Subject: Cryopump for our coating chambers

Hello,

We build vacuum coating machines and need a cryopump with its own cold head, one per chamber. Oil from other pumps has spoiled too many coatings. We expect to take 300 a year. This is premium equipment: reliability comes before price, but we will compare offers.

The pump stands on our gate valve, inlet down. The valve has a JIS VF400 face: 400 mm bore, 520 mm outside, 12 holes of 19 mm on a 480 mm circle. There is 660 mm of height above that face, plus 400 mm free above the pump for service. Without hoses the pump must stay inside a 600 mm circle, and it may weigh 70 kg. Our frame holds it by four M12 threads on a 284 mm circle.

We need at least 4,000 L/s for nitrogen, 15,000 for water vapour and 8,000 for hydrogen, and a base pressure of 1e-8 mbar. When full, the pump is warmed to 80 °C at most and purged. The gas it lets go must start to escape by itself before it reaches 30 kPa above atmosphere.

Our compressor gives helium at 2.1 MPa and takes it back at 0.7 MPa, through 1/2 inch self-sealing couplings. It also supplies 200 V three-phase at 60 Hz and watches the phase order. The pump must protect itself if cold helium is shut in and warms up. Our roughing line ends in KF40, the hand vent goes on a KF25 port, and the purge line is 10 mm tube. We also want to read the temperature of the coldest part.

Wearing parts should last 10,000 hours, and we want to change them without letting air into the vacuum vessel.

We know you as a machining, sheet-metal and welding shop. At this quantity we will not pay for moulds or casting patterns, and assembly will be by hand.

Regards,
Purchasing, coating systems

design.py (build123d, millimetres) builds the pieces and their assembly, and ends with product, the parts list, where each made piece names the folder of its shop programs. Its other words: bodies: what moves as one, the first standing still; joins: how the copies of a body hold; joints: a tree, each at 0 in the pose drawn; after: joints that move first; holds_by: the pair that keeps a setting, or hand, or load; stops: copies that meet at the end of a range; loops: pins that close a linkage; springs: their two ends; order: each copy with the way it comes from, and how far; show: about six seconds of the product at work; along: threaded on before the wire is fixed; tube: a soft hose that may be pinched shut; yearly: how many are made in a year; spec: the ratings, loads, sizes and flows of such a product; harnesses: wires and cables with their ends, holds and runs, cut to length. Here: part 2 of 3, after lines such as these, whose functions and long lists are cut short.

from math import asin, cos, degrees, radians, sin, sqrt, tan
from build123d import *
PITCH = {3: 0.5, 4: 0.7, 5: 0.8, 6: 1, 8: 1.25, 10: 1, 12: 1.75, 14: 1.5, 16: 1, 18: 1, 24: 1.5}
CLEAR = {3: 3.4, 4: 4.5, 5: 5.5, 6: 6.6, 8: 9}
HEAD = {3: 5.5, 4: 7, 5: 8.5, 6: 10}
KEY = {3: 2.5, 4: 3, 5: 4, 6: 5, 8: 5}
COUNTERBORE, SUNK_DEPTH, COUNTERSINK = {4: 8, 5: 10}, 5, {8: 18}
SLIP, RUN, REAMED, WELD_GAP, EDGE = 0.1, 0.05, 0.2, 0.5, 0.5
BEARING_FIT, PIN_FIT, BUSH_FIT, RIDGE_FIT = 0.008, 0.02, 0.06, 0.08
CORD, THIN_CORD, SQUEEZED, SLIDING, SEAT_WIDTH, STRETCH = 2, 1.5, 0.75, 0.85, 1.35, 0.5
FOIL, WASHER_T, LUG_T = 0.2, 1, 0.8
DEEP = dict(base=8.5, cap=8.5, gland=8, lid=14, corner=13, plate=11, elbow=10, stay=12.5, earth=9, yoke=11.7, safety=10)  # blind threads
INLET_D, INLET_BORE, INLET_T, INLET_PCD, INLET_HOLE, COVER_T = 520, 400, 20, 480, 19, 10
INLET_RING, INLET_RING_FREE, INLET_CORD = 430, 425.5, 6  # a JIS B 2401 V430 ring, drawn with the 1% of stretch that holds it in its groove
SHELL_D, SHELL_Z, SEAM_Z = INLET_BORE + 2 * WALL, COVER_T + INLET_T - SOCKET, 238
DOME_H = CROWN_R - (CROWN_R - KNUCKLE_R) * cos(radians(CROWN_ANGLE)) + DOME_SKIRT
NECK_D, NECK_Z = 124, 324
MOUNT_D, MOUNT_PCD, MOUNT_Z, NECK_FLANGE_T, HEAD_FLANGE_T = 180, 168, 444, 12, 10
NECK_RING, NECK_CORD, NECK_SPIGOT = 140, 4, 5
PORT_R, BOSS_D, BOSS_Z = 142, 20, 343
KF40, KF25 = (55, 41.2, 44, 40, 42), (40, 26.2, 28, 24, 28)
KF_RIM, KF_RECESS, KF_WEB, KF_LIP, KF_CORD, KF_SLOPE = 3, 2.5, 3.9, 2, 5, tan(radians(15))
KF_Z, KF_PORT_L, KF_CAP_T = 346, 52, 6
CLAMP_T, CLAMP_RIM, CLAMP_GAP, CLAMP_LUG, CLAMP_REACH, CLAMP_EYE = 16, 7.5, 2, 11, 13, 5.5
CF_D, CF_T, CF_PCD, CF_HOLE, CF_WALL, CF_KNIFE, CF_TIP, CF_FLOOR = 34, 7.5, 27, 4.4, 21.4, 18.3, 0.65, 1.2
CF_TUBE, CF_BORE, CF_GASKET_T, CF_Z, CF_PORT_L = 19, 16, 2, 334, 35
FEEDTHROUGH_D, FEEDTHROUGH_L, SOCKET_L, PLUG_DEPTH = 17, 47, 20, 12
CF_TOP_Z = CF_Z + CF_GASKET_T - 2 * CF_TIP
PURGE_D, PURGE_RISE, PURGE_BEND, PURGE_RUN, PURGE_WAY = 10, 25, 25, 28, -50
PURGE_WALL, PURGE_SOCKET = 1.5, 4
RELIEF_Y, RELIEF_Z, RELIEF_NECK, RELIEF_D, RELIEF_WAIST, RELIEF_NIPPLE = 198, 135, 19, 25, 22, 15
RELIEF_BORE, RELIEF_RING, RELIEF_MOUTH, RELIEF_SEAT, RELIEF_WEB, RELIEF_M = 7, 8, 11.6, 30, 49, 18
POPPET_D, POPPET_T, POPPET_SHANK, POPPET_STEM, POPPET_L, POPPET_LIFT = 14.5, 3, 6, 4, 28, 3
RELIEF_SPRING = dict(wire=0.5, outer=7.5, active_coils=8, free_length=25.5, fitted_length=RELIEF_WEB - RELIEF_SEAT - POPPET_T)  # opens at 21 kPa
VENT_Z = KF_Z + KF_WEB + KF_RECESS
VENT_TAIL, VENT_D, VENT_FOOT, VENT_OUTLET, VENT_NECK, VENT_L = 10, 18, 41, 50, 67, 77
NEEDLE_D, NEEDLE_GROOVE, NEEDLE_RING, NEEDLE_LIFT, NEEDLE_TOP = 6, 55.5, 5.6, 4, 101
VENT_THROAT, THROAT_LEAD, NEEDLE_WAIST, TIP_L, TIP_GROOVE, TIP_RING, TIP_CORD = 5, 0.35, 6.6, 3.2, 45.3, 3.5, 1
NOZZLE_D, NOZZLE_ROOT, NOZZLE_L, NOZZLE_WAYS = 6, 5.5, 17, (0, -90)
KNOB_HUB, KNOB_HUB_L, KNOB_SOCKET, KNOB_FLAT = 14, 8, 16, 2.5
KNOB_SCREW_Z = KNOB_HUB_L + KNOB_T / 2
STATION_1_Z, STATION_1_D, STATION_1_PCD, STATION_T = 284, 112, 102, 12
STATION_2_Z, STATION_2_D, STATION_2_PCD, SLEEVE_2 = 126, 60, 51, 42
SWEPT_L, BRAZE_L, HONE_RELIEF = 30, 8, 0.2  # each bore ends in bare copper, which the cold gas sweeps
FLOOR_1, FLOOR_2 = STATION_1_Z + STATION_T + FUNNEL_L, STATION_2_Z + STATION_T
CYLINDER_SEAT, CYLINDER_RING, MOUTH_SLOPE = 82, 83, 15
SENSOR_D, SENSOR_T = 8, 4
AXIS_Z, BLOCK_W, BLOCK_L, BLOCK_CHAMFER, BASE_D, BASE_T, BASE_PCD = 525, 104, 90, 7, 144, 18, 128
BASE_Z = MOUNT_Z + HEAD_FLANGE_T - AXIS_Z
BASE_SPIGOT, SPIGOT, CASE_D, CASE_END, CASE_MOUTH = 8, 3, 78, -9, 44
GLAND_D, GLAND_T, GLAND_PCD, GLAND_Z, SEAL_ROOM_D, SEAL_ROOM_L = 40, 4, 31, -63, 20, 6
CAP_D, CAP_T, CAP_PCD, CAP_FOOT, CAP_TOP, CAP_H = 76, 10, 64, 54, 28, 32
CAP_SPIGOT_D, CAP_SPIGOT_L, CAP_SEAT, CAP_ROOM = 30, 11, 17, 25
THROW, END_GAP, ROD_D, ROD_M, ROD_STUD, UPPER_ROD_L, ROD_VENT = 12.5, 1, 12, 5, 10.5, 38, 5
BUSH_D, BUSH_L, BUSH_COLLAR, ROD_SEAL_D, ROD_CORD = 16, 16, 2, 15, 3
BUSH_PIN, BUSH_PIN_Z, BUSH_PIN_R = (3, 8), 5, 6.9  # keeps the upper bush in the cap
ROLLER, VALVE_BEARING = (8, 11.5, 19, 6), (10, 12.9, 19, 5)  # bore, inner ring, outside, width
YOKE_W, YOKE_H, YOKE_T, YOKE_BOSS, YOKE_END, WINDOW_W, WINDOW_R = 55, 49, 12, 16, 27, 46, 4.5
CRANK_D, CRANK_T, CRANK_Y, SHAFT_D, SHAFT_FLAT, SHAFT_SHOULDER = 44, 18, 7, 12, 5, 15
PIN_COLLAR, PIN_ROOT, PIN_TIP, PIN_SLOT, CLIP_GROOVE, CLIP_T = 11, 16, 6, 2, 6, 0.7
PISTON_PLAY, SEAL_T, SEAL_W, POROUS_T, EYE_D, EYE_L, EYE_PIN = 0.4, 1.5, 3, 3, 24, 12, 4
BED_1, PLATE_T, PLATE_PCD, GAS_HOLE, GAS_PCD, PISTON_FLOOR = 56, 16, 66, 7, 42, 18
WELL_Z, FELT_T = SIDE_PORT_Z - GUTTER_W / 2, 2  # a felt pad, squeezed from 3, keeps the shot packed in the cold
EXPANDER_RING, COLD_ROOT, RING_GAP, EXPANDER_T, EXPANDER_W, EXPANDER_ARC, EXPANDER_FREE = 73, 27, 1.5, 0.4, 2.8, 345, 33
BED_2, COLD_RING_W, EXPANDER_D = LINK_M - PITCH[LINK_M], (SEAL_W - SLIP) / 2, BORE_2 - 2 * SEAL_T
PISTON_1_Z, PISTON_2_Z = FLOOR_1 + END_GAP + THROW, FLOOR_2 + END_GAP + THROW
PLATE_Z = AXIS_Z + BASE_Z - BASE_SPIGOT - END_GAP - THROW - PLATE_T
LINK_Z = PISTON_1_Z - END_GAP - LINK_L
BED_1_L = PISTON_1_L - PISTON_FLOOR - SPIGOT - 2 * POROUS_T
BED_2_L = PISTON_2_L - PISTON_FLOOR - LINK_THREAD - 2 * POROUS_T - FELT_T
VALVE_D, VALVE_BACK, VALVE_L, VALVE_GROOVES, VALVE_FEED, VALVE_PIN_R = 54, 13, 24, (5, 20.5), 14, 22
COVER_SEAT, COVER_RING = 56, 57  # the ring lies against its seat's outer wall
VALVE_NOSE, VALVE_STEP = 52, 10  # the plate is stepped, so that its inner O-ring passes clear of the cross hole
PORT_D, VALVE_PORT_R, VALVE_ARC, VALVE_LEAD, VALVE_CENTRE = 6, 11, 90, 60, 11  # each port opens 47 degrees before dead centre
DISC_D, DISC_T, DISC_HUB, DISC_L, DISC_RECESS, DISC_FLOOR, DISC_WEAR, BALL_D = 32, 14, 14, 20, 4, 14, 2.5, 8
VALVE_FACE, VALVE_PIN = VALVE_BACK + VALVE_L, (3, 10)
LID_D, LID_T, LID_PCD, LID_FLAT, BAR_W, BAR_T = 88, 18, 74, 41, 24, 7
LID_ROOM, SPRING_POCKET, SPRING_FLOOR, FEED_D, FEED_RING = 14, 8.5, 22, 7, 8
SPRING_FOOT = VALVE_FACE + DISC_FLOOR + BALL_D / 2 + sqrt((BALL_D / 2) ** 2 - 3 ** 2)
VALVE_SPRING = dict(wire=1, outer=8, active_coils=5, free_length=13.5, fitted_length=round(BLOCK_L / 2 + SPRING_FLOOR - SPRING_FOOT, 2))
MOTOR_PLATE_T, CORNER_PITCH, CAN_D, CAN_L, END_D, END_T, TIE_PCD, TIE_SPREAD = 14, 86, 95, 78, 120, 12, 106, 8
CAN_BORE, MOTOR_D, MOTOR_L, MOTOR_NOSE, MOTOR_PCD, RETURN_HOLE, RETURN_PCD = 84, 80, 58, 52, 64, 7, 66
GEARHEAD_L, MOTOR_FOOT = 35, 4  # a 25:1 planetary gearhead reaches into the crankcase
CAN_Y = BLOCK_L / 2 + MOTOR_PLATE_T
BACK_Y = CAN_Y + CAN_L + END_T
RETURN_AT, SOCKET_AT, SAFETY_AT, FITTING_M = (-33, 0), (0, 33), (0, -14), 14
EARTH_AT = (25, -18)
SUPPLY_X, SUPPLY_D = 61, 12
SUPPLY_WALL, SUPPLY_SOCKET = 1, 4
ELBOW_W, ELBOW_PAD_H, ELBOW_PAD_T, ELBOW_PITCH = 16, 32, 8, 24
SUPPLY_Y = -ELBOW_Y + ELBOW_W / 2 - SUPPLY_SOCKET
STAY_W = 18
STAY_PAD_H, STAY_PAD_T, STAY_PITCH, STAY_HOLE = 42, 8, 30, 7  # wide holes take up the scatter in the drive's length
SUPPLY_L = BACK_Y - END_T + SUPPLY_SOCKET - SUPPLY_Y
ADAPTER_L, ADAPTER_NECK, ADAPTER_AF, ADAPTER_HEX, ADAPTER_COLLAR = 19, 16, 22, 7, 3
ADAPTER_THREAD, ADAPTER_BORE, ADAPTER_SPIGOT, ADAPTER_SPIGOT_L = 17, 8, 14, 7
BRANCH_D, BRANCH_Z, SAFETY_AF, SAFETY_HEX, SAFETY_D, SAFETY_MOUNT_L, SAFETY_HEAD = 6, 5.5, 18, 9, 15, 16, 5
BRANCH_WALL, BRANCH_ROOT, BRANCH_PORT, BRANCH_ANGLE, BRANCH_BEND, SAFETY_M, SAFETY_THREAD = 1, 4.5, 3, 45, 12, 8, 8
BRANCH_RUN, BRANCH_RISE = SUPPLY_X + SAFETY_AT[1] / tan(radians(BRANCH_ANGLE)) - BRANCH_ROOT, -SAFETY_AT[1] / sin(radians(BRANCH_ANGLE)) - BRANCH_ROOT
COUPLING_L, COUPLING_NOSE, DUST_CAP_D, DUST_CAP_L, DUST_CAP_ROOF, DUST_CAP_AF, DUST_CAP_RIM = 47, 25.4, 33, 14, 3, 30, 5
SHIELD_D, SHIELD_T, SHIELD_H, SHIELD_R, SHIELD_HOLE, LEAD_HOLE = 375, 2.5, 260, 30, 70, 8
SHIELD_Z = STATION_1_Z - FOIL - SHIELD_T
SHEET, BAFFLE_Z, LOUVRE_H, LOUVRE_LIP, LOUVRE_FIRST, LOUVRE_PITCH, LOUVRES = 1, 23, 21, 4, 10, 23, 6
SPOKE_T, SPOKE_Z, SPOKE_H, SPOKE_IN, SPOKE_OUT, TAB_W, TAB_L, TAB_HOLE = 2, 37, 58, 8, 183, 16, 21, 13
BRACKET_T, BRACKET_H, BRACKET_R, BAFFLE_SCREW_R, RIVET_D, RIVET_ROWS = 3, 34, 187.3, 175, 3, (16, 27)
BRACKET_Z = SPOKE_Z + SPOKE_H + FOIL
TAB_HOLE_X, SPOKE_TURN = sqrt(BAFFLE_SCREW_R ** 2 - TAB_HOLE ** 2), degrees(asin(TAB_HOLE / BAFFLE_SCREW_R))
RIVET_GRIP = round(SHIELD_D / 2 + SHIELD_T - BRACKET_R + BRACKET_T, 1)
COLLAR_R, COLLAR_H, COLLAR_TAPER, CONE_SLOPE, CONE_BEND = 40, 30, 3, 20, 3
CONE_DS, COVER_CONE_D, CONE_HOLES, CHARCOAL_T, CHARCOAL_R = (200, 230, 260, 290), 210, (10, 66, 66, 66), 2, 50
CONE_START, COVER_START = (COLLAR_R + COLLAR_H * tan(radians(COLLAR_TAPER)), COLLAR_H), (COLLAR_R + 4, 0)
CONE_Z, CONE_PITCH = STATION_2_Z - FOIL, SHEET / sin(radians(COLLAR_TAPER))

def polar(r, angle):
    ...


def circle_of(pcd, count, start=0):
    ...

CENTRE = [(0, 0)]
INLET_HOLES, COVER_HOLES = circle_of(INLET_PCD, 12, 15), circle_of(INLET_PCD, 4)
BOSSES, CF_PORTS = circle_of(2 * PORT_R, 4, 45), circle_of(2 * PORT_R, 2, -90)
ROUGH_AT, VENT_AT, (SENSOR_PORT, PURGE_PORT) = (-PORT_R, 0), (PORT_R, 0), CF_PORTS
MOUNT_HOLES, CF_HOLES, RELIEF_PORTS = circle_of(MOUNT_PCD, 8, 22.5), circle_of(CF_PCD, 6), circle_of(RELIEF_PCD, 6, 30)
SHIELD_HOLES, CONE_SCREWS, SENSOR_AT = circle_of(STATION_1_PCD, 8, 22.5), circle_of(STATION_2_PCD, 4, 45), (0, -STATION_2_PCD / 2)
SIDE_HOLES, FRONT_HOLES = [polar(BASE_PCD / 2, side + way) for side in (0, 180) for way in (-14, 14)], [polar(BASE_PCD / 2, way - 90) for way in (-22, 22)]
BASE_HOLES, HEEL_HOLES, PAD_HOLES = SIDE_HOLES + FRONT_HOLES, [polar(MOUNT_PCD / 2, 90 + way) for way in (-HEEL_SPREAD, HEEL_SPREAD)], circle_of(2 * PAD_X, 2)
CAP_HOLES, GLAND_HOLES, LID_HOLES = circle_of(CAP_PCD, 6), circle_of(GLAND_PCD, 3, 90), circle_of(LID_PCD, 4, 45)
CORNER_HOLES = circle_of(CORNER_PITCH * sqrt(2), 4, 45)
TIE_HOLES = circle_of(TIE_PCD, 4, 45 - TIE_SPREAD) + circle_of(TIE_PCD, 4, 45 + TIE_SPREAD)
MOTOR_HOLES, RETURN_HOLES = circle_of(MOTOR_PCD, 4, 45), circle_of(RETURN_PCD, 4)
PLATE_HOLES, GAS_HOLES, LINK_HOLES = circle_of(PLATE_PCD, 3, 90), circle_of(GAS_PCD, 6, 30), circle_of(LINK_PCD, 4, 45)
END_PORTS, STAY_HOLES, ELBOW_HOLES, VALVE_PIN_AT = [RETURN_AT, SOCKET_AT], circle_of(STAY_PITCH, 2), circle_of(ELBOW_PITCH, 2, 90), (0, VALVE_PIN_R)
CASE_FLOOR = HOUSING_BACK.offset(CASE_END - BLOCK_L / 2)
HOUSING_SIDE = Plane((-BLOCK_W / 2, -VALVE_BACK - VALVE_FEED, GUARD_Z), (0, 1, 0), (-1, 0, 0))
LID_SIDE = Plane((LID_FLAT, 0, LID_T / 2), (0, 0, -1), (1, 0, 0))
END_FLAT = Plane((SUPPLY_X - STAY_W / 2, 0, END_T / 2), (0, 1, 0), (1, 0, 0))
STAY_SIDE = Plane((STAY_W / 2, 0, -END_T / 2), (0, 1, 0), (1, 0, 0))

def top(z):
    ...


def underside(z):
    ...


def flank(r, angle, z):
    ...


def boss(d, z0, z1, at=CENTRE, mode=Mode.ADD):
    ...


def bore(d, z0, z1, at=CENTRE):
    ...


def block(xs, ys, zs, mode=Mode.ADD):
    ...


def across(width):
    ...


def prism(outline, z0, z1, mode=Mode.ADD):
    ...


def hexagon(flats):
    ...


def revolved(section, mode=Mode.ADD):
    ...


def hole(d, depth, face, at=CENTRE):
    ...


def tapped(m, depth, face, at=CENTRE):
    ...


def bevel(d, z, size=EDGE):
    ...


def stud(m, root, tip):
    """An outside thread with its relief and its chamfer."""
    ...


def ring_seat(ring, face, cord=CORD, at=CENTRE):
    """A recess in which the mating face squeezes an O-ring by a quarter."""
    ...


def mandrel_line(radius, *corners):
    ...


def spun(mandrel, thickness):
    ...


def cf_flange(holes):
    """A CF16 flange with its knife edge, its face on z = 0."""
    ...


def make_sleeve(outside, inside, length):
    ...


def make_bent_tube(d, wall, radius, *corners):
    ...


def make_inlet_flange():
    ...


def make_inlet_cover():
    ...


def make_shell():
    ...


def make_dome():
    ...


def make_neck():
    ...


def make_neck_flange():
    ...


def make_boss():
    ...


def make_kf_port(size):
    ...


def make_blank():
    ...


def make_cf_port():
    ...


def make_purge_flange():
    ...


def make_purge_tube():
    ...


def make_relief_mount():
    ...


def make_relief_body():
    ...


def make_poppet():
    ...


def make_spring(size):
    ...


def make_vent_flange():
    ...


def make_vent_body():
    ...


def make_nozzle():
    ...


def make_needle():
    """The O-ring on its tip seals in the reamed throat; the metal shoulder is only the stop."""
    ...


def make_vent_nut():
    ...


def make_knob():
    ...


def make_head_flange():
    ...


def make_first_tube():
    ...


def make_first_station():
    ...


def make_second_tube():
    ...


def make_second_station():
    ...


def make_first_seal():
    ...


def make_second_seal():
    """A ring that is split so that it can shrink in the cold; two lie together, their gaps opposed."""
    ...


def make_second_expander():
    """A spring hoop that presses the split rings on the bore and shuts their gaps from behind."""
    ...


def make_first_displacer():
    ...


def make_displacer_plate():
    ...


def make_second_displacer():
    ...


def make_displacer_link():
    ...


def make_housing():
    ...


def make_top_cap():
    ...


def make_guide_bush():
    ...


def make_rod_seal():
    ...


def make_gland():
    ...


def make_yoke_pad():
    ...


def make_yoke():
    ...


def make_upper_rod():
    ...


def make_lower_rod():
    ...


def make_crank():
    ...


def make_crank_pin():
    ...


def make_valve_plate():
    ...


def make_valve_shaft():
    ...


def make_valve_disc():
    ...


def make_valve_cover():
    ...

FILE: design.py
# Motor case and helium lines
def make_motor_plate():
    with BuildPart() as part:
        block(across(BLOCK_W), across(BLOCK_W), (0, MOTOR_PLATE_T))
        chamfer(part.edges().filter_by(Axis.Z), BLOCK_CHAMFER)
        boss(CASE_D - SLIP, -SPIGOT, 0)
        boss(CAN_BORE - SLIP, MOTOR_PLATE_T, MOTOR_PLATE_T + SPIGOT)
        for d, at in (MOTOR_NOSE, CENTRE), (CLEAR[5], MOTOR_HOLES), (RETURN_HOLE, RETURN_HOLES), (CLEAR[6], CORNER_HOLES), (5, TIE_HOLES):
            bore(d, -SPIGOT, MOTOR_PLATE_T + SPIGOT, at)
    return part.part


def make_motor_can():
    with BuildPart() as part:
        boss(CAN_D, 0, CAN_L)
        bore(CAN_BORE, 0, CAN_L)
        ring_seat(CAN_BORE, top(CAN_L))
        ring_seat(CAN_BORE, underside(0))
    return part.part


def make_end_plate():
    with BuildPart() as part:
        boss(END_D, 0, END_T)
        block((END_FLAT.origin.X, END_D), across(END_D), (0, END_T), Mode.SUBTRACT)
        boss(CAN_BORE - SLIP, -SPIGOT, 0)
        bore(CLEAR[5], 0, END_T, TIE_HOLES)
        bore(FITTING_M, -SPIGOT, END_T, END_PORTS)
        ring_seat(FITTING_M, top(END_T), CORD, END_PORTS)
        tapped(5, DEEP["stay"], END_FLAT, STAY_HOLES)
        tapped(4, DEEP["earth"], Plane((*EARTH_AT, -SPIGOT), z_dir=(0, 0, -1)))
    return part.part


def make_supply_elbow():
    reach = SUPPLY_X - LID_FLAT
    with BuildPart() as part:
        block(across(ELBOW_W), across(ELBOW_PAD_H), (0, ELBOW_PAD_T))
        block(across(ELBOW_W), across(ELBOW_W), (0, reach + ELBOW_W / 2))
        bore(FEED_D, 0, reach + 1)
        ring_seat(FEED_RING, underside(0), THIN_CORD)
        bore(CLEAR[4], 0, ELBOW_PAD_T, ELBOW_HOLES)
        hole(FEED_D, ELBOW_W / 2 + 1, flank(ELBOW_W / 2, 0, reach))
        hole(SUPPLY_D + SLIP, SUPPLY_SOCKET, flank(ELBOW_W / 2, 0, reach))
    return part.part


def make_supply_tube():
    return make_sleeve(SUPPLY_D, SUPPLY_D - 2 * SUPPLY_WALL, SUPPLY_L)


def make_tube_stay():
    with BuildPart() as part:
        block(across(STAY_W), across(STAY_W), (-END_T, 0))
        block((-STAY_W / 2, STAY_PAD_T - STAY_W / 2), across(STAY_PAD_H), (-END_T, 0))
        bore(SUPPLY_D + SLIP, -END_T, 0)
        bore(ADAPTER_SPIGOT, -ADAPTER_SPIGOT_L - EDGE, 0)
        hole(STAY_HOLE, STAY_W, STAY_SIDE, STAY_HOLES)
    return part.part


def coupling_stud():
    boss(ADAPTER_NECK, 0, ADAPTER_L)
    stud(FITTING_M, ADAPTER_L, ADAPTER_L + ADAPTER_THREAD)
    bore(ADAPTER_BORE, -ADAPTER_THREAD, ADAPTER_L + ADAPTER_THREAD)


def branch_socket(r, way, z):
    hole(BRANCH_D + SLIP, r - BRANCH_ROOT, flank(r, way, z))
    hole(BRANCH_PORT, r, flank(r, way, z))


def make_supply_adapter():
    """The hexagon takes a spanner, and the spigot passes the hose's loads to the stay."""
    with BuildPart() as part:
        prism(hexagon(ADAPTER_AF), ADAPTER_L - ADAPTER_HEX, ADAPTER_L)
        boss(ADAPTER_SPIGOT - SLIP, -ADAPTER_SPIGOT_L, ADAPTER_L)
        coupling_stud()
        branch_socket(ADAPTER_NECK / 2, 180, BRANCH_Z)
    return part.part


def make_safety_tube():
    out, on = polar(BRANCH_RISE, 90 - BRANCH_ANGLE)
    return make_bent_tube(BRANCH_D, BRANCH_WALL, BRANCH_BEND, (0, BRANCH_RUN), (out, BRANCH_RUN + on))


def make_safety_mount():
    """The safety valve here guards the supply side; the one in the housing guards the cylinder."""
    with BuildPart() as part:
        prism(hexagon(SAFETY_AF), 0, SAFETY_HEX)
        boss(SAFETY_D, 0, SAFETY_MOUNT_L)
        tapped(SAFETY_M, DEEP["safety"], top(SAFETY_MOUNT_L))
        ring_seat(SAFETY_M, top(SAFETY_MOUNT_L), THIN_CORD)
        branch_socket(SAFETY_AF / 2, 90, SAFETY_HEX / 2)
    return part.part


def make_return_adapter():
    with BuildPart() as part:
        prism(hexagon(ADAPTER_AF), 0, ADAPTER_HEX)
        stud(FITTING_M, 0, -ADAPTER_THREAD)
        boss(ADAPTER_AF, ADAPTER_L - ADAPTER_COLLAR, ADAPTER_L)
        coupling_stud()
    return part.part


# Shield, baffle and cryopanels
def shield_mandrel():
    return mandrel_line(SHIELD_R, (SHIELD_HOLE / 2, 0), (SHIELD_D / 2, 0), (SHIELD_D / 2, SHIELD_H))


def rivet_faces():
    """Where the brackets' rivets pass the shield, which is drawn mouth up."""
    return [flank(SHIELD_D / 2 + SHIELD_T, 90 * k, SHIELD_Z - BRACKET_Z - row) for k in range(4) for row in RIVET_ROWS]


def make_shield():
    with BuildPart() as part:
        spun(shield_mandrel(), SHIELD_T)
        bore(CLEAR[4], -SHIELD_T, 0, SHIELD_HOLES)
        bore(LEAD_HOLE, -SHIELD_T, 0, [(0, PORT_R)])
        for face in rivet_faces():
            hole(RIVET_D + SLIP, 2 * SHIELD_T, face)
    return part.part


def bent_angle(thickness, leg, flange):
    """The section of a bracket, its outer corner on the origin, its legs along +x and +y."""
    with BuildSketch() as section:
        Polygon((0, 0), (leg, 0), (leg, thickness), (thickness, thickness), (thickness, flange), (0, flange), align=None)
        fillet(section.vertices().sort_by_distance((thickness, thickness))[0], thickness)
        fillet(section.vertices().sort_by_distance((0, 0))[0], 2 * thickness)
    return section.sketch


def make_baffle_bracket():
    with BuildPart() as part:
        extrude(Plane.XZ * bent_angle(BRACKET_T, TAB_L, BRACKET_H), TAB_W / 2, both=True)
        bore(4, 0, BRACKET_T, [(BRACKET_R - BAFFLE_SCREW_R, 0)])
        for row in RIVET_ROWS:
            hole(RIVET_D + SLIP, BRACKET_T, flank(0, 180, row))
    return part.part


def louvre_start(k):
    return LOUVRE_FIRST + k * LOUVRE_PITCH


def spoke_slots():
    """The slanted slots of a spoke, whose y runs down from its tab toward the inlet."""
    near, far, rise = -SLIP, SHEET * sqrt(2) + SLIP, SPOKE_Z - BAFFLE_Z
    corners = [(near + rise, rise), (far + rise, rise), (far + LOUVRE_H, LOUVRE_H), (near + LOUVRE_H, LOUVRE_H)]
    return [[(louvre_start(k) + r, SPOKE_H + rise - z) for r, z in corners] for k in range(LOUVRES)]


def make_spoke():
    with BuildPart() as part:
        block((SPOKE_IN, SPOKE_OUT), (3 * SPOKE_T, SPOKE_H), (0, SPOKE_T))
        extrude(Plane.YZ.offset(SPOKE_OUT - TAB_W) * bent_angle(SPOKE_T, SPOKE_H, TAB_L), TAB_W, dir=(1, 0, 0))
        for slot in spoke_slots():
            prism(slot, 0, SPOKE_T, Mode.SUBTRACT)
        hole(CLEAR[4], SPOKE_T, Plane.XZ, [(TAB_HOLE_X, TAB_HOLE)])
    return part.part


def louvre_mandrel(k):
    r = louvre_start(k)
    return mandrel_line(CONE_BEND, (r - LOUVRE_LIP, 0), (r, 0), (r + LOUVRE_H, LOUVRE_H))


def make_louvre(k):
    with BuildPart() as part:
        spun(louvre_mandrel(k), SHEET)
    return part.part


def cone_face(start, r):
    return r, start[1] + (r - start[0]) * tan(radians(CONE_SLOPE))


def cone_mandrel(k):
    return mandrel_line(CONE_BEND, (CONE_HOLES[k] / 2, 0), (COLLAR_R, 0), CONE_START, cone_face(CONE_START, CONE_DS[k] / 2))


def make_cone(k):
    with BuildPart() as part:
        spun(cone_mandrel(k), SHEET)
        if k == 0:
            bore(CLEAR[4], -SHEET, 0, CONE_SCREWS)
    return part.part


def cover_cone_mandrel():
    return mandrel_line(CONE_BEND, (CONE_HOLES[0] / 2, 0), COVER_START, cone_face(COVER_START, COVER_CONE_D / 2))


def make_cover_cone():
    with BuildPart() as part:
        spun(cover_cone_mandrel(), SHEET)
        bore(CLEAR[4], -SHEET, 0, CONE_SCREWS)
    return part.part


def make_charcoal(start, d):
    (r0, z0), (r1, z1) = cone_face(start, CHARCOAL_R), cone_face(start, d / 2 - 2 * CHARCOAL_T)
    with BuildPart() as part:
        revolved([(2 * r0, z0), (2 * r1, z1), (2 * r1, z1 + CHARCOAL_T), (2 * r0, z0 + CHARCOAL_T)])
    return part.part


def make_foil(outside, inside, holes=()):
    with BuildPart() as part:
        boss(outside, 0, FOIL)
        bore(inside, 0, FOIL)
        if holes:
            bore(CLEAR[4], 0, FOIL, holes)
    return part.part


def make_screw(m, length):
    with BuildPart() as part:
        boss(m, -length, 0)
        boss(HEAD[m], 0, m)
        prism(hexagon(KEY[m]), m / 2, m, Mode.SUBTRACT)
    return part.part


def make_bolt(m, length):
    with BuildPart() as part:
        boss(m, -length, 0)
        prism(hexagon(HEAD[m]), 0, 2 * m / 3)
    return part.part


def make_flat_screw(m, length):
    with BuildPart() as part:
        revolved([(0, 0), (2.24 * m, 0), (m, -0.62 * m), (m, -length), (0, -length)])
        prism(hexagon(0.625 * m), -m / 2, 0, Mode.SUBTRACT)
    return part.part


def make_set_screw(m, length):
    with BuildPart() as part:
        boss(m, -length, 0)
        prism(hexagon(m / 2), -m / 2, 0, Mode.SUBTRACT)
    return part.part


def make_wing_nut():
    with BuildPart() as part:
        revolved([(0, 0), (10, 0), (8, 6.5), (0, 6.5)])
        with BuildSketch(Plane.XZ):
            Polygon((3, 1.5), (9.5, 6), (12.5, 11), (12.5, 11.5), (8.5, 13), (3, 6.5), align=None)
            mirror(about=Plane.YZ)
        extrude(amount=1, both=True)
        bore(5, 0, 6.5)
    return part.part


def make_rivet():
    with BuildPart() as part:
        head = [(0, 1.8), (3.5, 1.2), (5.2, 0), (RIVET_D, 0)]
        revolved(head + [(d, -RIVET_GRIP - z) for d, z in reversed(head)])
    return part.part


def make_grooved_pin():
    with BuildPart() as part:
        boss(EYE_PIN, 0, EYE_D)
        boss(EYE_PIN + RIDGE_FIT, (EYE_D + ROD_D) / 2, EYE_D)  # three ridges that bite into the eye
    return part.part


def make_nut():
    with BuildPart() as part:
        prism(hexagon(7), 0, 3.2)
        bore(4, 0, 3.2)
    return part.part


def make_spring_washer():
    return make_sleeve(9, 4.3, WASHER_T)  # a cone, pressed flat


def make_o_ring(inside, cord):
    return Torus((inside + cord) / 2, cord / 2)


def make_inner_ring(size):
    return make_sleeve(size[1], size[0], size[3])


def make_outer_ring(size):
    return make_sleeve(size[2], size[1] + SLIP, size[3])


def make_centring_ring(size):
    with BuildPart() as part:
        boss(size[1] - 0.2, *across(KF_WEB + 2 * KF_LIP))
        boss(size[4], *across(KF_WEB))
        bore(size[3] - 1, *across(KF_WEB + 2 * KF_LIP))
    return part.part


def make_clamp_jaw(size):
    """Half of a KF clamp: hinge toward -y, screw lug toward +y."""
    flange, mouth, reach = size[0], size[2] + 3, size[0] / 2 + CLAMP_REACH
    flanks = [(d, KF_WEB / 2 + KF_RIM + (flange - d) / 2 * KF_SLOPE) for d in (mouth - 1, flange + 4)]
    with BuildPart() as part:
        boss(flange + 2 * CLAMP_RIM, *across(CLAMP_T))
        block((0, CLAMP_LUG), (-reach, reach + 6), across(CLAMP_T))
        block((-flange, CLAMP_GAP / 2), across(3 * flange), across(CLAMP_T), Mode.SUBTRACT)
        bore(2 * CLAMP_EYE + 1, -CLAMP_T / 2, 0, [(0, -reach)])
        boss(2 * CLAMP_EYE, 0, CLAMP_T / 2, [(0, -reach)])
        bore(EYE_PIN, *across(CLAMP_T), [(0, -reach)])
        bore(mouth, *across(CLAMP_T))
        revolved(flanks + [(d, -z) for d, z in reversed(flanks)], Mode.SUBTRACT)
        hole(CLEAR[5], CLAMP_LUG, Plane.YZ.offset(CLAMP_LUG), [(reach, 0)])
    return part.part


def make_feedthrough():
    with BuildPart() as part:
        cf_flange(CF_HOLE)
        boss(FEEDTHROUGH_D - 2, CF_T, FEEDTHROUGH_L)
        boss(FEEDTHROUGH_D, FEEDTHROUGH_L - PLUG_DEPTH, FEEDTHROUGH_L)
        contacts(FEEDTHROUGH_D, FEEDTHROUGH_L, 4)
    return part.part


def contacts(shell, mouth, count):
    hole(shell - 2, PLUG_DEPTH - 2, top(mouth))
    boss(1, mouth - PLUG_DEPTH, mouth - 2, circle_of(shell / 2.5, count))


def make_purge_cap():
    with BuildPart() as part:
        prism(hexagon(17), -10, 8)
        bore(PURGE_D, -10, 0)
    return part.part


def make_motor():
    with BuildPart() as part:
        boss(MOTOR_NOSE - RUN, -GEARHEAD_L, MOTOR_FOOT)
        boss(MOTOR_D, MOTOR_FOOT, MOTOR_L)
        boss(12, 0, MOTOR_FOOT, MOTOR_HOLES)  # the return gas passes between these feet
        bore(SHAFT_SHOULDER + RUN, -GEARHEAD_L, MOTOR_L / 2)
        bore(MOTOR_D / 2 + RUN, 10, MOTOR_L - 10)
        bore(5, 0, 14, MOTOR_HOLES)
    return part.part


def make_motor_rotor():
    tip, shoulder = (CRANK_Y + z - CAN_Y - SPIGOT for z in (1, CRANK_T))
    with BuildPart() as part:
        boss(SHAFT_D, tip, shoulder)
        boss(SHAFT_SHOULDER, shoulder, 10)
        boss(MOTOR_D / 2, 10, MOTOR_L - 10)
        block((SHAFT_FLAT, SHAFT_D), across(SHAFT_D), (tip, shoulder), Mode.SUBTRACT)
    return part.part


def make_power_socket():
    with BuildPart() as part:
        boss(FITTING_M, -END_T - SPIGOT, SOCKET_L)
        prism(hexagon(ADAPTER_AF), 0, 4)
        contacts(FITTING_M, SOCKET_L, 4)
    return part.part


def make_safety_valve():
    with BuildPart() as part:
        boss(SAFETY_M, -SAFETY_THREAD, 0)
        boss(SAFETY_D, 0, SAFETY_HEAD)
        prism(hexagon(KEY[SAFETY_M]), SAFETY_HEAD - 3, SAFETY_HEAD, Mode.SUBTRACT)
        hole(BRANCH_PORT, SAFETY_THREAD / 2, underside(-SAFETY_THREAD))
    return part.part


def make_coupling():
    with BuildPart() as part:
        prism(hexagon(ADAPTER_AF), 0, 11)
        prism(hexagon(27), 11, 20)
        boss(COUPLING_NOSE, 20, COUPLING_L)
        bore(ADAPTER_BORE, 0, COUPLING_L)
        bore(FITTING_M, 0, ADAPTER_THREAD + 3)
        ring_seat(FITTING_M, underside(0))
    return part.part


def make_dust_cap():
    with BuildPart() as part:
        boss(DUST_CAP_D, DUST_CAP_ROOF - DUST_CAP_L, DUST_CAP_ROOF)
        bevel(DUST_CAP_D, DUST_CAP_ROOF, 2)
        prism(hexagon(DUST_CAP_AF), DUST_CAP_ROOF - DUST_CAP_L, DUST_CAP_ROOF, Mode.INTERSECT)
        boss(DUST_CAP_D, DUST_CAP_ROOF - DUST_CAP_L, DUST_CAP_ROOF - DUST_CAP_L + DUST_CAP_RIM)
        bore(COUPLING_NOSE, DUST_CAP_ROOF - DUST_CAP_L, 0)
    return part.part


# Places
FLIP = Rot(180, 0, 0)


def at(z, xy=(0, 0)):
    return Pos(*xy, z)


def each(z, points):
    return [at(z, xy) for xy in points]


def seated(z, cord=CORD, xy=(0, 0)):
    """An O-ring in a recess under the face at z."""
    return at(z - SQUEEZED * cord / 2, xy)


def quarters(place):
    return [Rot(0, 0, 90 * k) * place for k in range(4)]


DRIVE = at(AXIS_Z)
REAR, FRONT = DRIVE * Rot(-90, 0, 0), DRIVE * Rot(90, 0, 0)  # z toward the motor, and toward the valve
TIMED, LID, BACK = FRONT * Rot(0, 0, -VALVE_LEAD), FRONT * at(BLOCK_L / 2), REAR * at(BACK_Y)
ELBOW, CAP = LID * LID_SIDE.location, DRIVE * at(BLOCK_W / 2)
COUPLINGS = [BACK * place for place in each(ADAPTER_L, [(SUPPLY_X, 0), RETURN_AT])]
RELIEF, VENT = Pos(0, RELIEF_Y, RELIEF_Z) * Rot(-90, 0, 0), at(VENT_Z, VENT_AT)
STAY = BACK * Pos(SUPPLY_X, 0)
STAY_SEATS = [STAY * STAY_SIDE.location * place for place in each(STAY_PAD_T - STAY_W, STAY_HOLES)]
SAFETY = BACK * at(BRANCH_Z - SAFETY_HEX / 2, SAFETY_AT) * Rot(0, 0, BRANCH_ANGLE - 90)
GUARD = DRIVE * HOUSING_SIDE.location
ROUGH_JOINT, VENT_JOINT = at(KF_Z + KF_WEB / 2, ROUGH_AT), at(KF_Z + KF_WEB / 2, VENT_AT) * Rot(0, 0, 180)
CLAMPS = [(ROUGH_JOINT, KF40[0] / 2 + CLAMP_REACH), (VENT_JOINT, KF25[0] / 2 + CLAMP_REACH)]
PURGE = at(CF_TOP_Z + CF_T - PURGE_SOCKET, PURGE_PORT) * Rot(0, 0, PURGE_WAY)
SPOKE = Rot(0, 0, -SPOKE_TURN) * at(SPOKE_Z + SPOKE_H) * Rot(-90, 0, 0)
COVER_CONE_Z = CONE_Z - SHEET - FOIL
COLD_SCREWS = each(SHIELD_Z, SHIELD_HOLES) + each(COVER_CONE_Z - SHEET, CONE_SCREWS)
BAFFLE_NUTS, EARTH = quarters(at(SPOKE_Z + SPOKE_H - SPOKE_T, (BAFFLE_SCREW_R, 0))), BACK * at(-END_T - SPIGOT, EARTH_AT) * FLIP
BED_1_Z, BED_2_Z = PISTON_1_Z + PISTON_FLOOR + POROUS_T, PISTON_2_Z + PISTON_FLOOR + POROUS_T
KNOB_Z = NEEDLE_TOP - KNOB_SOCKET

if __name__ == "__main__":
    assembly = Compound(children=[
        at(COVER_T) * make_inlet_flange(),  # Inlet flange-1
        at(SHELL_Z) * make_shell(),  # Shell-1
        at(SEAM_Z + DOME_H) * FLIP * make_dome(),  # Dome-1
        at(NECK_Z) * make_neck(),  # Neck-1
        at(MOUNT_Z - NECK_FLANGE_T) * make_neck_flange(),  # Neck flange-1
        *[place * make_boss() for place in each(BOSS_Z, BOSSES)],  # Boss
        at(COVER_T) * FLIP * make_inlet_cover(),  # Inlet cover-1
        at(COVER_T) * FLIP * seated(0, INLET_CORD) * make_o_ring(INLET_RING, INLET_CORD),  # Inlet O-ring-1
        *[place * FLIP * make_flat_screw(8, 25) for place in each(0, COVER_HOLES)],  # Cover screw
        at(KF_Z, ROUGH_AT) * FLIP * make_kf_port(KF40),  # Roughing port-1
        ROUGH_JOINT * make_centring_ring(KF40),  # KF40 ring-1
        ROUGH_JOINT * make_o_ring(KF40[4], KF_CORD),  # KF40 O-ring-1
        at(KF_Z + KF_WEB, ROUGH_AT) * make_blank(),  # Blank-1
        *[ROUGH_JOINT * Rot(0, turn, 0) * make_clamp_jaw(KF40) for turn in (0, 180)],  # KF40 clamp
        at(KF_Z, VENT_AT) * FLIP * make_kf_port(KF25),  # Vent port-1
        VENT_JOINT * make_centring_ring(KF25),  # KF25 ring-1
        VENT_JOINT * make_o_ring(KF25[4], KF_CORD),  # KF25 O-ring-1
        *[VENT_JOINT * Rot(0, turn, 0) * make_clamp_jaw(KF25) for turn in (0, 180)],  # KF25 clamp
        *[joint * at(-CLAMP_T / 2, (0, -reach)) * make_sleeve(EYE_PIN, 0, CLAMP_T) for joint, reach in CLAMPS],  # Clamp pin
        *[joint * Pos(CLAMP_LUG, reach) * Rot(0, 90, 0) * make_screw(5, 30) for joint, reach in CLAMPS],  # Clamp screw
        *[joint * Pos(-CLAMP_LUG, reach) * Rot(0, -90, 50) * make_wing_nut() for joint, reach in CLAMPS],  # Wing nut
        at(KF_Z + KF_WEB, VENT_AT) * make_vent_flange(),  # Vent flange-1
        VENT * make_vent_body(),  # Vent body-1
        *[VENT * flank(NOZZLE_ROOT, way, VENT_OUTLET).location * make_nozzle() for way in NOZZLE_WAYS],  # Nozzle
        VENT * make_needle(),  # Needle-1
        VENT * at(NEEDLE_GROOVE) * make_o_ring(NEEDLE_RING, THIN_CORD),  # Needle O-ring-1
        VENT * at(TIP_GROOVE) * make_o_ring(TIP_RING, TIP_CORD),  # Tip O-ring-1
        VENT * at(VENT_L) * make_vent_nut(),  # Vent nut-1
        VENT * at(KNOB_Z) * make_knob(),  # Knob-1
        VENT * flank(KNOB_FLAT + 12, 0, KNOB_Z + KNOB_SCREW_Z).location * make_set_screw(4, 12),  # Knob screw-1
        *[place * FLIP * make_cf_port() for place in each(CF_Z, CF_PORTS)],  # CF port
        *[place * make_sleeve(CF_WALL - 0.15, CF_BORE, CF_GASKET_T) for place in each(CF_Z - CF_TIP, CF_PORTS)],  # CF gasket
        at(CF_TOP_Z, SENSOR_PORT) * make_feedthrough(),  # Feedthrough-1
        at(CF_TOP_Z, PURGE_PORT) * make_purge_flange(),  # Purge flange-1
        PURGE * make_purge_tube(),  # Purge tube-1
        PURGE * flank(PURGE_BEND + PURGE_RUN, 0, PURGE_RISE + PURGE_BEND).location * make_purge_cap(),  # Purge cap-1
        *[port * place * make_screw(4, 16) for port in each(CF_TOP_Z, CF_PORTS) for place in each(CF_T, CF_HOLES)],  # CF screw
        RELIEF * make_relief_mount(),  # Relief mount-1
        RELIEF * at(RELIEF_SEAT - THIN_CORD / 2) * make_o_ring(RELIEF_RING, THIN_CORD),  # Relief O-ring-1
        RELIEF * at(RELIEF_SEAT) * make_poppet(),  # Poppet-1
        RELIEF * at(RELIEF_SEAT + POPPET_T) * make_spring(RELIEF_SPRING),  # Relief spring-1
        RELIEF * make_relief_body(),  # Relief body-1
        seated(MOUNT_Z, NECK_CORD) * make_o_ring(NECK_RING, NECK_CORD),  # Neck O-ring-1
        at(MOUNT_Z) * make_head_flange(),  # Head flange-1
        *[place * FLIP * make_screw(6, 20) for place in each(MOUNT_Z - NECK_FLANGE_T, MOUNT_HOLES)],  # Neck screw
        at(FLOOR_1 + SWEPT_L) * make_first_tube(),  # First tube-1
        at(STATION_1_Z) * make_first_station(),  # First station-1
        at(FLOOR_2 + SWEPT_L) * make_second_tube(),  # Second tube-1
        at(STATION_2_Z) * make_second_station(),  # Second station-1
        at(FLOOR_2, SENSOR_AT) * make_sleeve(SENSOR_D, CLEAR[3], SENSOR_T),  # Sensor-1
        at(FLOOR_2 + SENSOR_T, SENSOR_AT) * make_screw(3, 10),  # Sensor screw-1
        at(PISTON_1_Z) * make_first_displacer(),  # First displacer-1
        *[at(z) * make_sleeve(BED_1 - SLIP, 0, POROUS_T) for z in (BED_1_Z - POROUS_T, BED_1_Z + BED_1_L)],  # First retainer
        at(BED_1_Z) * make_sleeve(BED_1 - SLIP, 0, BED_1_L),  # Screen stack-1
        at(PLATE_Z) * make_displacer_plate(),  # Displacer plate-1
        at(PLATE_Z) * make_first_seal(),  # First seal-1
        at(PLATE_Z + SEAL_W / 2) * make_o_ring(EXPANDER_RING, CORD),  # First expander-1
        *[place * make_screw(4, 20) for place in each(PLATE_Z + PLATE_T - SUNK_DEPTH, PLATE_HOLES)],  # Displacer screw
        at(PISTON_2_Z) * make_second_displacer(),  # Second displacer-1
        *[at(z) * make_sleeve(BED_2 - SLIP, 0, POROUS_T) for z in (BED_2_Z - POROUS_T, BED_2_Z + BED_2_L + FELT_T)],  # Second retainer
        at(BED_2_Z) * make_sleeve(BED_2 - SLIP, 0, BED_2_L),  # Lead shot-1
        at(BED_2_Z + BED_2_L) * make_sleeve(BED_2, 0, FELT_T),  # Felt pad-1
        at(LINK_Z) * make_displacer_link(),  # Displacer link-1
        *[at(LINK_Z + k * COLD_RING_W) * Rot(0, 0, 90 + 180 * k) * make_second_seal() for k in range(2)],  # Second seal
        at(LINK_Z + SEAL_W / 2) * make_second_expander(),  # Second expander-1
        *[flank(-EYE_D / 2, 0, z).location * make_grooved_pin() for z in (PISTON_1_Z - EYE_L / 2, PLATE_Z + PLATE_T + EYE_L / 2)],  # Displacer pin
        DRIVE * seated(BASE_Z) * make_o_ring(CYLINDER_RING, CORD),  # Cylinder O-ring-1
        DRIVE * make_housing(),  # Housing-1
        *[DRIVE * place * make_screw(6, 25) for place in each(BASE_Z + BASE_T, SIDE_HOLES)],  # Base screw
        *[DRIVE * place * make_bolt(6, 25) for place in each(BASE_Z + BASE_T, FRONT_HOLES)],  # Base bolt
        *[place * FLIP * make_screw(6, 35) for place in each(MOUNT_Z - NECK_FLANGE_T, HEEL_HOLES)],  # Heel screw
        *[DRIVE * CASE_FLOOR.location * place * make_yoke_pad() for place in each(0, PAD_HOLES)],  # Yoke pad
        DRIVE * at(GLAND_Z + SEAL_ROOM_L) * make_guide_bush(),  # Guide bush-1
        CAP * at(-CAP_SPIGOT_L) * make_guide_bush(),  # Guide bush-2
        CAP * flank(BUSH_PIN_R, 0, BUSH_PIN_Z - CAP_SPIGOT_L).location * make_sleeve(BUSH_PIN[0], 0, BUSH_PIN[1]),  # Bush pin-1
        DRIVE * at(GLAND_Z) * make_rod_seal(),  # Rod seal-1
        DRIVE * at(GLAND_Z + (SEAL_ROOM_L - BUSH_COLLAR) / 2) * make_o_ring(ROD_SEAL_D - STRETCH, ROD_CORD),  # Rod O-ring-1
        DRIVE * at(GLAND_Z) * FLIP * make_gland(),  # Gland-1
        *[DRIVE * at(GLAND_Z) * FLIP * place * make_screw(3, 10) for place in each(GLAND_T, GLAND_HOLES)],  # Gland screw
        CAP * seated(0) * make_o_ring(CAP_SPIGOT_D, CORD),  # Cap O-ring-1
        CAP * make_top_cap(),  # Top cap-1
        *[CAP * place * make_screw(4, 12) for place in each(CAP_T - SUNK_DEPTH, CAP_HOLES)],  # Cap screw
        FRONT * make_yoke(),  # Yoke-1
        DRIVE * at(YOKE_H / 2) * make_upper_rod(),  # Upper rod-1
        DRIVE * FLIP * at(YOKE_H / 2) * make_lower_rod(),  # Lower rod-1
        REAR * at(CRANK_Y) * make_crank(),  # Crank-1
        REAR * flank(SHAFT_FLAT + 16, 0, CRANK_Y + CRANK_T / 2).location * make_set_screw(6, 16),  # Crank screw-1
        REAR * Pos(-THROW, 0) * make_crank_pin(),  # Crank pin-1
        REAR * Pos(-THROW, 0, -ROLLER[3] / 2) * make_inner_ring(ROLLER),  # Roller inner ring-1
        REAR * Pos(-THROW, 0, -ROLLER[3] / 2) * make_outer_ring(ROLLER),  # Roller outer ring-1
        REAR * Pos(-THROW, 0, -ROLLER[3] / 2 - CLIP_T - RUN) * make_sleeve(2 * CLIP_GROOVE, CLIP_GROOVE, CLIP_T),  # Roller clip-1
        FRONT * at(VALVE_BACK) * make_valve_plate(),  # Valve plate-1
        FRONT * at(VALVE_BACK + VALVE_GROOVES[0]) * make_o_ring(VALVE_NOSE - 3.5, CORD),  # Step O-ring-1
        FRONT * at(VALVE_BACK + VALVE_GROOVES[1]) * make_o_ring(VALVE_D - 3.5, CORD),  # Valve O-ring-1
        *[FRONT * at(VALVE_BACK + k * VALVE_BEARING[3]) * make_inner_ring(VALVE_BEARING) for k in range(2)],  # Valve inner ring
        *[FRONT * at(VALVE_BACK + k * VALVE_BEARING[3]) * make_outer_ring(VALVE_BEARING) for k in range(2)],  # Valve outer ring

        FRONT * at(VALVE_FACE - VALVE_PIN[1] / 2, VALVE_PIN_AT) * make_sleeve(VALVE_PIN[0], 0, VALVE_PIN[1]),  # Valve pin-1
        TIMED * make_valve_shaft(),  # Valve shaft-1
        TIMED * at(VALVE_FACE) * make_valve_disc(),  # Valve disc-1
        FRONT * at(VALVE_FACE + DISC_FLOOR + BALL_D / 2) * Sphere(BALL_D / 2),  # Valve ball-1
        FRONT * at(SPRING_FOOT) * make_spring(VALVE_SPRING),  # Valve spring-1
        LID * seated(0) * make_o_ring(COVER_RING, CORD),  # Cover O-ring-1
        LID * make_valve_cover(),  # Valve cover-1
        *[LID * place * make_screw(5, 25) for place in each(LID_T - SUNK_DEPTH, LID_HOLES)],  # Valve screw
        REAR * seated(BLOCK_L / 2) * make_o_ring(CASE_D, CORD),  # Case O-ring-1
        REAR * at(BLOCK_L / 2) * make_motor_plate(),  # Motor plate-1
        *[REAR * place * make_screw(6, 25) for place in each(CAN_Y, CORNER_HOLES)],  # Corner screw
        REAR * at(CAN_Y + SPIGOT) * make_motor(),  # Motor-1
        REAR * at(CAN_Y + SPIGOT) * make_motor_rotor(),  # Motor rotor-1
        *[REAR * place * FLIP * make_screw(5, 30) for place in each(BLOCK_L / 2 - SPIGOT, MOTOR_HOLES)],  # Motor screw
        REAR * at(CAN_Y) * make_motor_can(),  # Motor can-1
        *[REAR * end * seated(0) * make_o_ring(CAN_BORE, CORD) for end in (at(CAN_Y) * FLIP, at(CAN_Y + CAN_L))],  # Can O-ring
        BACK * at(-END_T) * make_end_plate(),  # End plate-1
        *[BACK * place * make_screw(5, 100) for place in each(0, TIE_HOLES)],  # Tie bolt
        BACK * at(0, SOCKET_AT) * make_power_socket(),  # Power socket-1
        EARTH * at(LUG_T) * make_spring_washer(),  # Earth washer-1
        EARTH * at(LUG_T + WASHER_T) * make_screw(4, 8),  # Earth screw-1
        BACK * at(0, RETURN_AT) * make_return_adapter(),  # Return adapter-1
        *[BACK * seated(0, CORD, xy) * make_o_ring(FITTING_M, CORD) for xy in (RETURN_AT, SOCKET_AT)],  # Fitting O-ring
        *[place * FLIP * seated(0) * make_o_ring(FITTING_M, CORD) for place in COUPLINGS],  # Coupling O-ring
        ELBOW * FLIP * seated(0, THIN_CORD) * make_o_ring(FEED_RING, THIN_CORD),  # Elbow O-ring-1
        ELBOW * make_supply_elbow(),  # Supply elbow-1
        *[ELBOW * place * make_screw(4, 16) for place in each(ELBOW_PAD_T, ELBOW_HOLES)],  # Elbow screw
        REAR * Pos(SUPPLY_X, 0, SUPPLY_Y) * make_supply_tube(),  # Supply tube-1
        STAY * make_tube_stay(),  # Tube stay-1
        *[place * make_sleeve(10, 5.3, WASHER_T) for place in STAY_SEATS],  # Stay washer
        *[place * at(WASHER_T) * make_screw(5, 20) for place in STAY_SEATS],  # Stay screw
        STAY * make_supply_adapter(),  # Supply adapter-1
        STAY * Plane((-BRANCH_ROOT, 0, BRANCH_Z), (0, -1, 0), (-1, 0, 0)).location * make_safety_tube(),  # Safety tube-1
        SAFETY * make_safety_mount(),  # Safety mount-1
        SAFETY * seated(SAFETY_MOUNT_L, THIN_CORD) * make_o_ring(SAFETY_M, THIN_CORD),  # Safety O-ring-1
        SAFETY * at(SAFETY_MOUNT_L) * make_safety_valve(),  # Safety valve-1
        GUARD * seated(0, THIN_CORD) * make_o_ring(SAFETY_M, THIN_CORD),  # Safety O-ring-2
        GUARD * make_safety_valve(),  # Safety valve-2
        *[place * make_coupling() for place in COUPLINGS],  # Coupling
        *[place * at(COUPLING_L) * make_dust_cap() for place in COUPLINGS],  # Dust cap
        at(STATION_1_Z - FOIL) * make_foil(STATION_1_D, SHIELD_HOLE, SHIELD_HOLES),  # Shield foil-1
        at(SHIELD_Z) * FLIP * make_shield(),  # Shield-1
        *[place * make_baffle_bracket() for place in quarters(Pos(BRACKET_R, 0, BRACKET_Z) * Rot(0, 0, 180))],  # Baffle bracket
        *[Rot(0, 0, 90 * k) * flank(SHIELD_D / 2 + SHIELD_T, 0, BRACKET_Z + row).location * make_rivet() for k in range(4) for row in RIVET_ROWS],  # Rivet
        *[place * make_foil(TAB_W - 2, CLEAR[4]) for place in quarters(Pos(BAFFLE_SCREW_R, 0, BRACKET_Z - FOIL))],  # Baffle foil
        *[place * make_spoke() for place in quarters(SPOKE)],  # Spoke
        at(BAFFLE_Z) * make_louvre(0),  # Louvre A-1
        at(BAFFLE_Z) * make_louvre(1),  # Louvre B-1
        at(BAFFLE_Z) * make_louvre(2),  # Louvre C-1
        at(BAFFLE_Z) * make_louvre(3),  # Louvre D-1
        at(BAFFLE_Z) * make_louvre(4),  # Louvre E-1
        at(BAFFLE_Z) * make_louvre(5),  # Louvre F-1
        *[at(z) * make_foil(STATION_2_D, CONE_HOLES[0], CONE_SCREWS) for z in (CONE_Z, COVER_CONE_Z)],  # Cone foil
        at(CONE_Z) * make_cone(0),  # Cone A-1
        at(CONE_Z + CONE_PITCH) * make_cone(1),  # Cone B-1
        at(CONE_Z + 2 * CONE_PITCH) * make_cone(2),  # Cone C-1
        at(CONE_Z + 3 * CONE_PITCH) * make_cone(3),  # Cone D-1
        at(CONE_Z) * make_charcoal(CONE_START, CONE_DS[0]),  # Charcoal A-1
        at(CONE_Z + CONE_PITCH) * make_charcoal(CONE_START, CONE_DS[1]),  # Charcoal B-1
        at(CONE_Z + 2 * CONE_PITCH) * make_charcoal(CONE_START, CONE_DS[2]),  # Charcoal C-1
        at(CONE_Z + 3 * CONE_PITCH) * make_charcoal(CONE_START, CONE_DS[3]),  # Charcoal D-1
        at(COVER_CONE_Z) * make_cover_cone(),  # Cover cone-1
        at(COVER_CONE_Z) * make_charcoal(COVER_START, COVER_CONE_D),  # Cover charcoal-1
        *[place * FLIP * make_spring_washer() for place in COLD_SCREWS + BAFFLE_NUTS],  # Cold washer
        *[place * FLIP * at(WASHER_T) * make_screw(4, 14) for place in COLD_SCREWS],  # Cold screw
        *[place * make_screw(4, 12) for place in quarters(Pos(BAFFLE_SCREW_R, 0, BRACKET_Z + BRACKET_T))],  # Baffle screw
        *[place * FLIP * at(WASHER_T) * make_nut() for place in BAFFLE_NUTS],  # Baffle nut
    ])


# Product
UP, DOWN, RIGHT, LEFT, BEHIND, BEFORE = [0, 0, 1], [0, 0, -1], [1, 0, 0], [-1, 0, 0], [0, 1, 0], [0, -1, 0]
STAINLESS, ALUMINIUM, COPPER, CASE_STEEL = "stainless steel 304", "aluminium 6061-T6", "copper OFHC", "case-hardening steel 16MnCr5"
LOUVRE_NAMES, CONE_NAMES = [f"Louvre {c}" for c in "ABCDEF"], [f"Cone {c}" for c in "ABCD"]
CHARCOAL_NAMES = [f"Charcoal {c}" for c in "ABCD"]


def made(material, finish, *names, **more):
    return {name: {"folder": name.lower().replace(" ", "_"), "material": material, "finish": finish, **more} for name in names}


def unit(name, material, finish, grams, *threads):
    return {"bought": name, "material": material, "finish": finish, "grams": grams, "threads": list(threads)}


def thread(male, d, z0, z1, xy=(0, 0), pitch=None):
    return {"male": male, "d": d, "pitch": pitch or PITCH[d], "from": [*xy, z0], "to": [*xy, z1]}


def copy(name):
    return name if name[0] == "@" or name.rpartition("-")[2].isdigit() else f"{name}-1"


def copies(name, last, first=1):
    return [f"{name}-{k}" for k in range(first, last + 1)]


def join(how, one, *others):
    return [[copy(other), copy(one), how] for other in others]


def put(way, travel, *steps):
    """One step for each name or list of names."""
    return [{"put": [copy(name) for name in ([step] if isinstance(step, str) else step)], "from": way, "travel": travel} for step in steps]


def guide(name, *moves):
    return {"put": [copy(name)], "path": list(moves)}


def stretch(*names):
    return [{"put": [copy(name)], "in_place": "opened"} for name in names]


def group(name, first, *steps):
    return {"group": name, "steps": [{"put": [copy(first)]}, *steps]}


def point(place):
    return list(place.position)


def clamp_steps(name, k, side):
    return [guide(f"{name}-1", [36 * side, 0, 0], [0, 0, 20], [0, -260, 0]), *put([-side, 0, 0], 100, f"{name}-2"), *put(UP, 200, f"Clamp pin-{k}"),
            *put([side, 0, 0], 32, f"Clamp screw-{k}"), *put([-side, 0, 0], 15, f"Wing nut-{k}")]


O_RINGS = {
    "Inlet O-ring": (INLET_RING_FREE, INLET_CORD), "Neck O-ring": (NECK_RING, NECK_CORD), "KF40 O-ring": (KF40[4], KF_CORD), "KF25 O-ring": (KF25[4], KF_CORD),
    "Needle O-ring": (NEEDLE_RING, THIN_CORD), "Relief O-ring": (RELIEF_RING, THIN_CORD), "Safety O-ring": (SAFETY_M, THIN_CORD), "Elbow O-ring": (FEED_RING, THIN_CORD),
    "First expander": (EXPANDER_RING, CORD), "Rod O-ring": (ROD_SEAL_D - STRETCH, ROD_CORD), "Tip O-ring": (TIP_RING, TIP_CORD), "Step O-ring": (VALVE_NOSE - 3.5, CORD),
    "Cylinder O-ring": (CYLINDER_RING, CORD), "Cap O-ring": (CAP_SPIGOT_D, CORD), "Valve O-ring": (VALVE_D - 3.5, CORD), "Cover O-ring": (COVER_RING, CORD),
    "Case O-ring": (CASE_D, CORD), "Can O-ring": (CAN_BORE, CORD), "Fitting O-ring": (FITTING_M, CORD), "Coupling O-ring": (FITTING_M, CORD)}
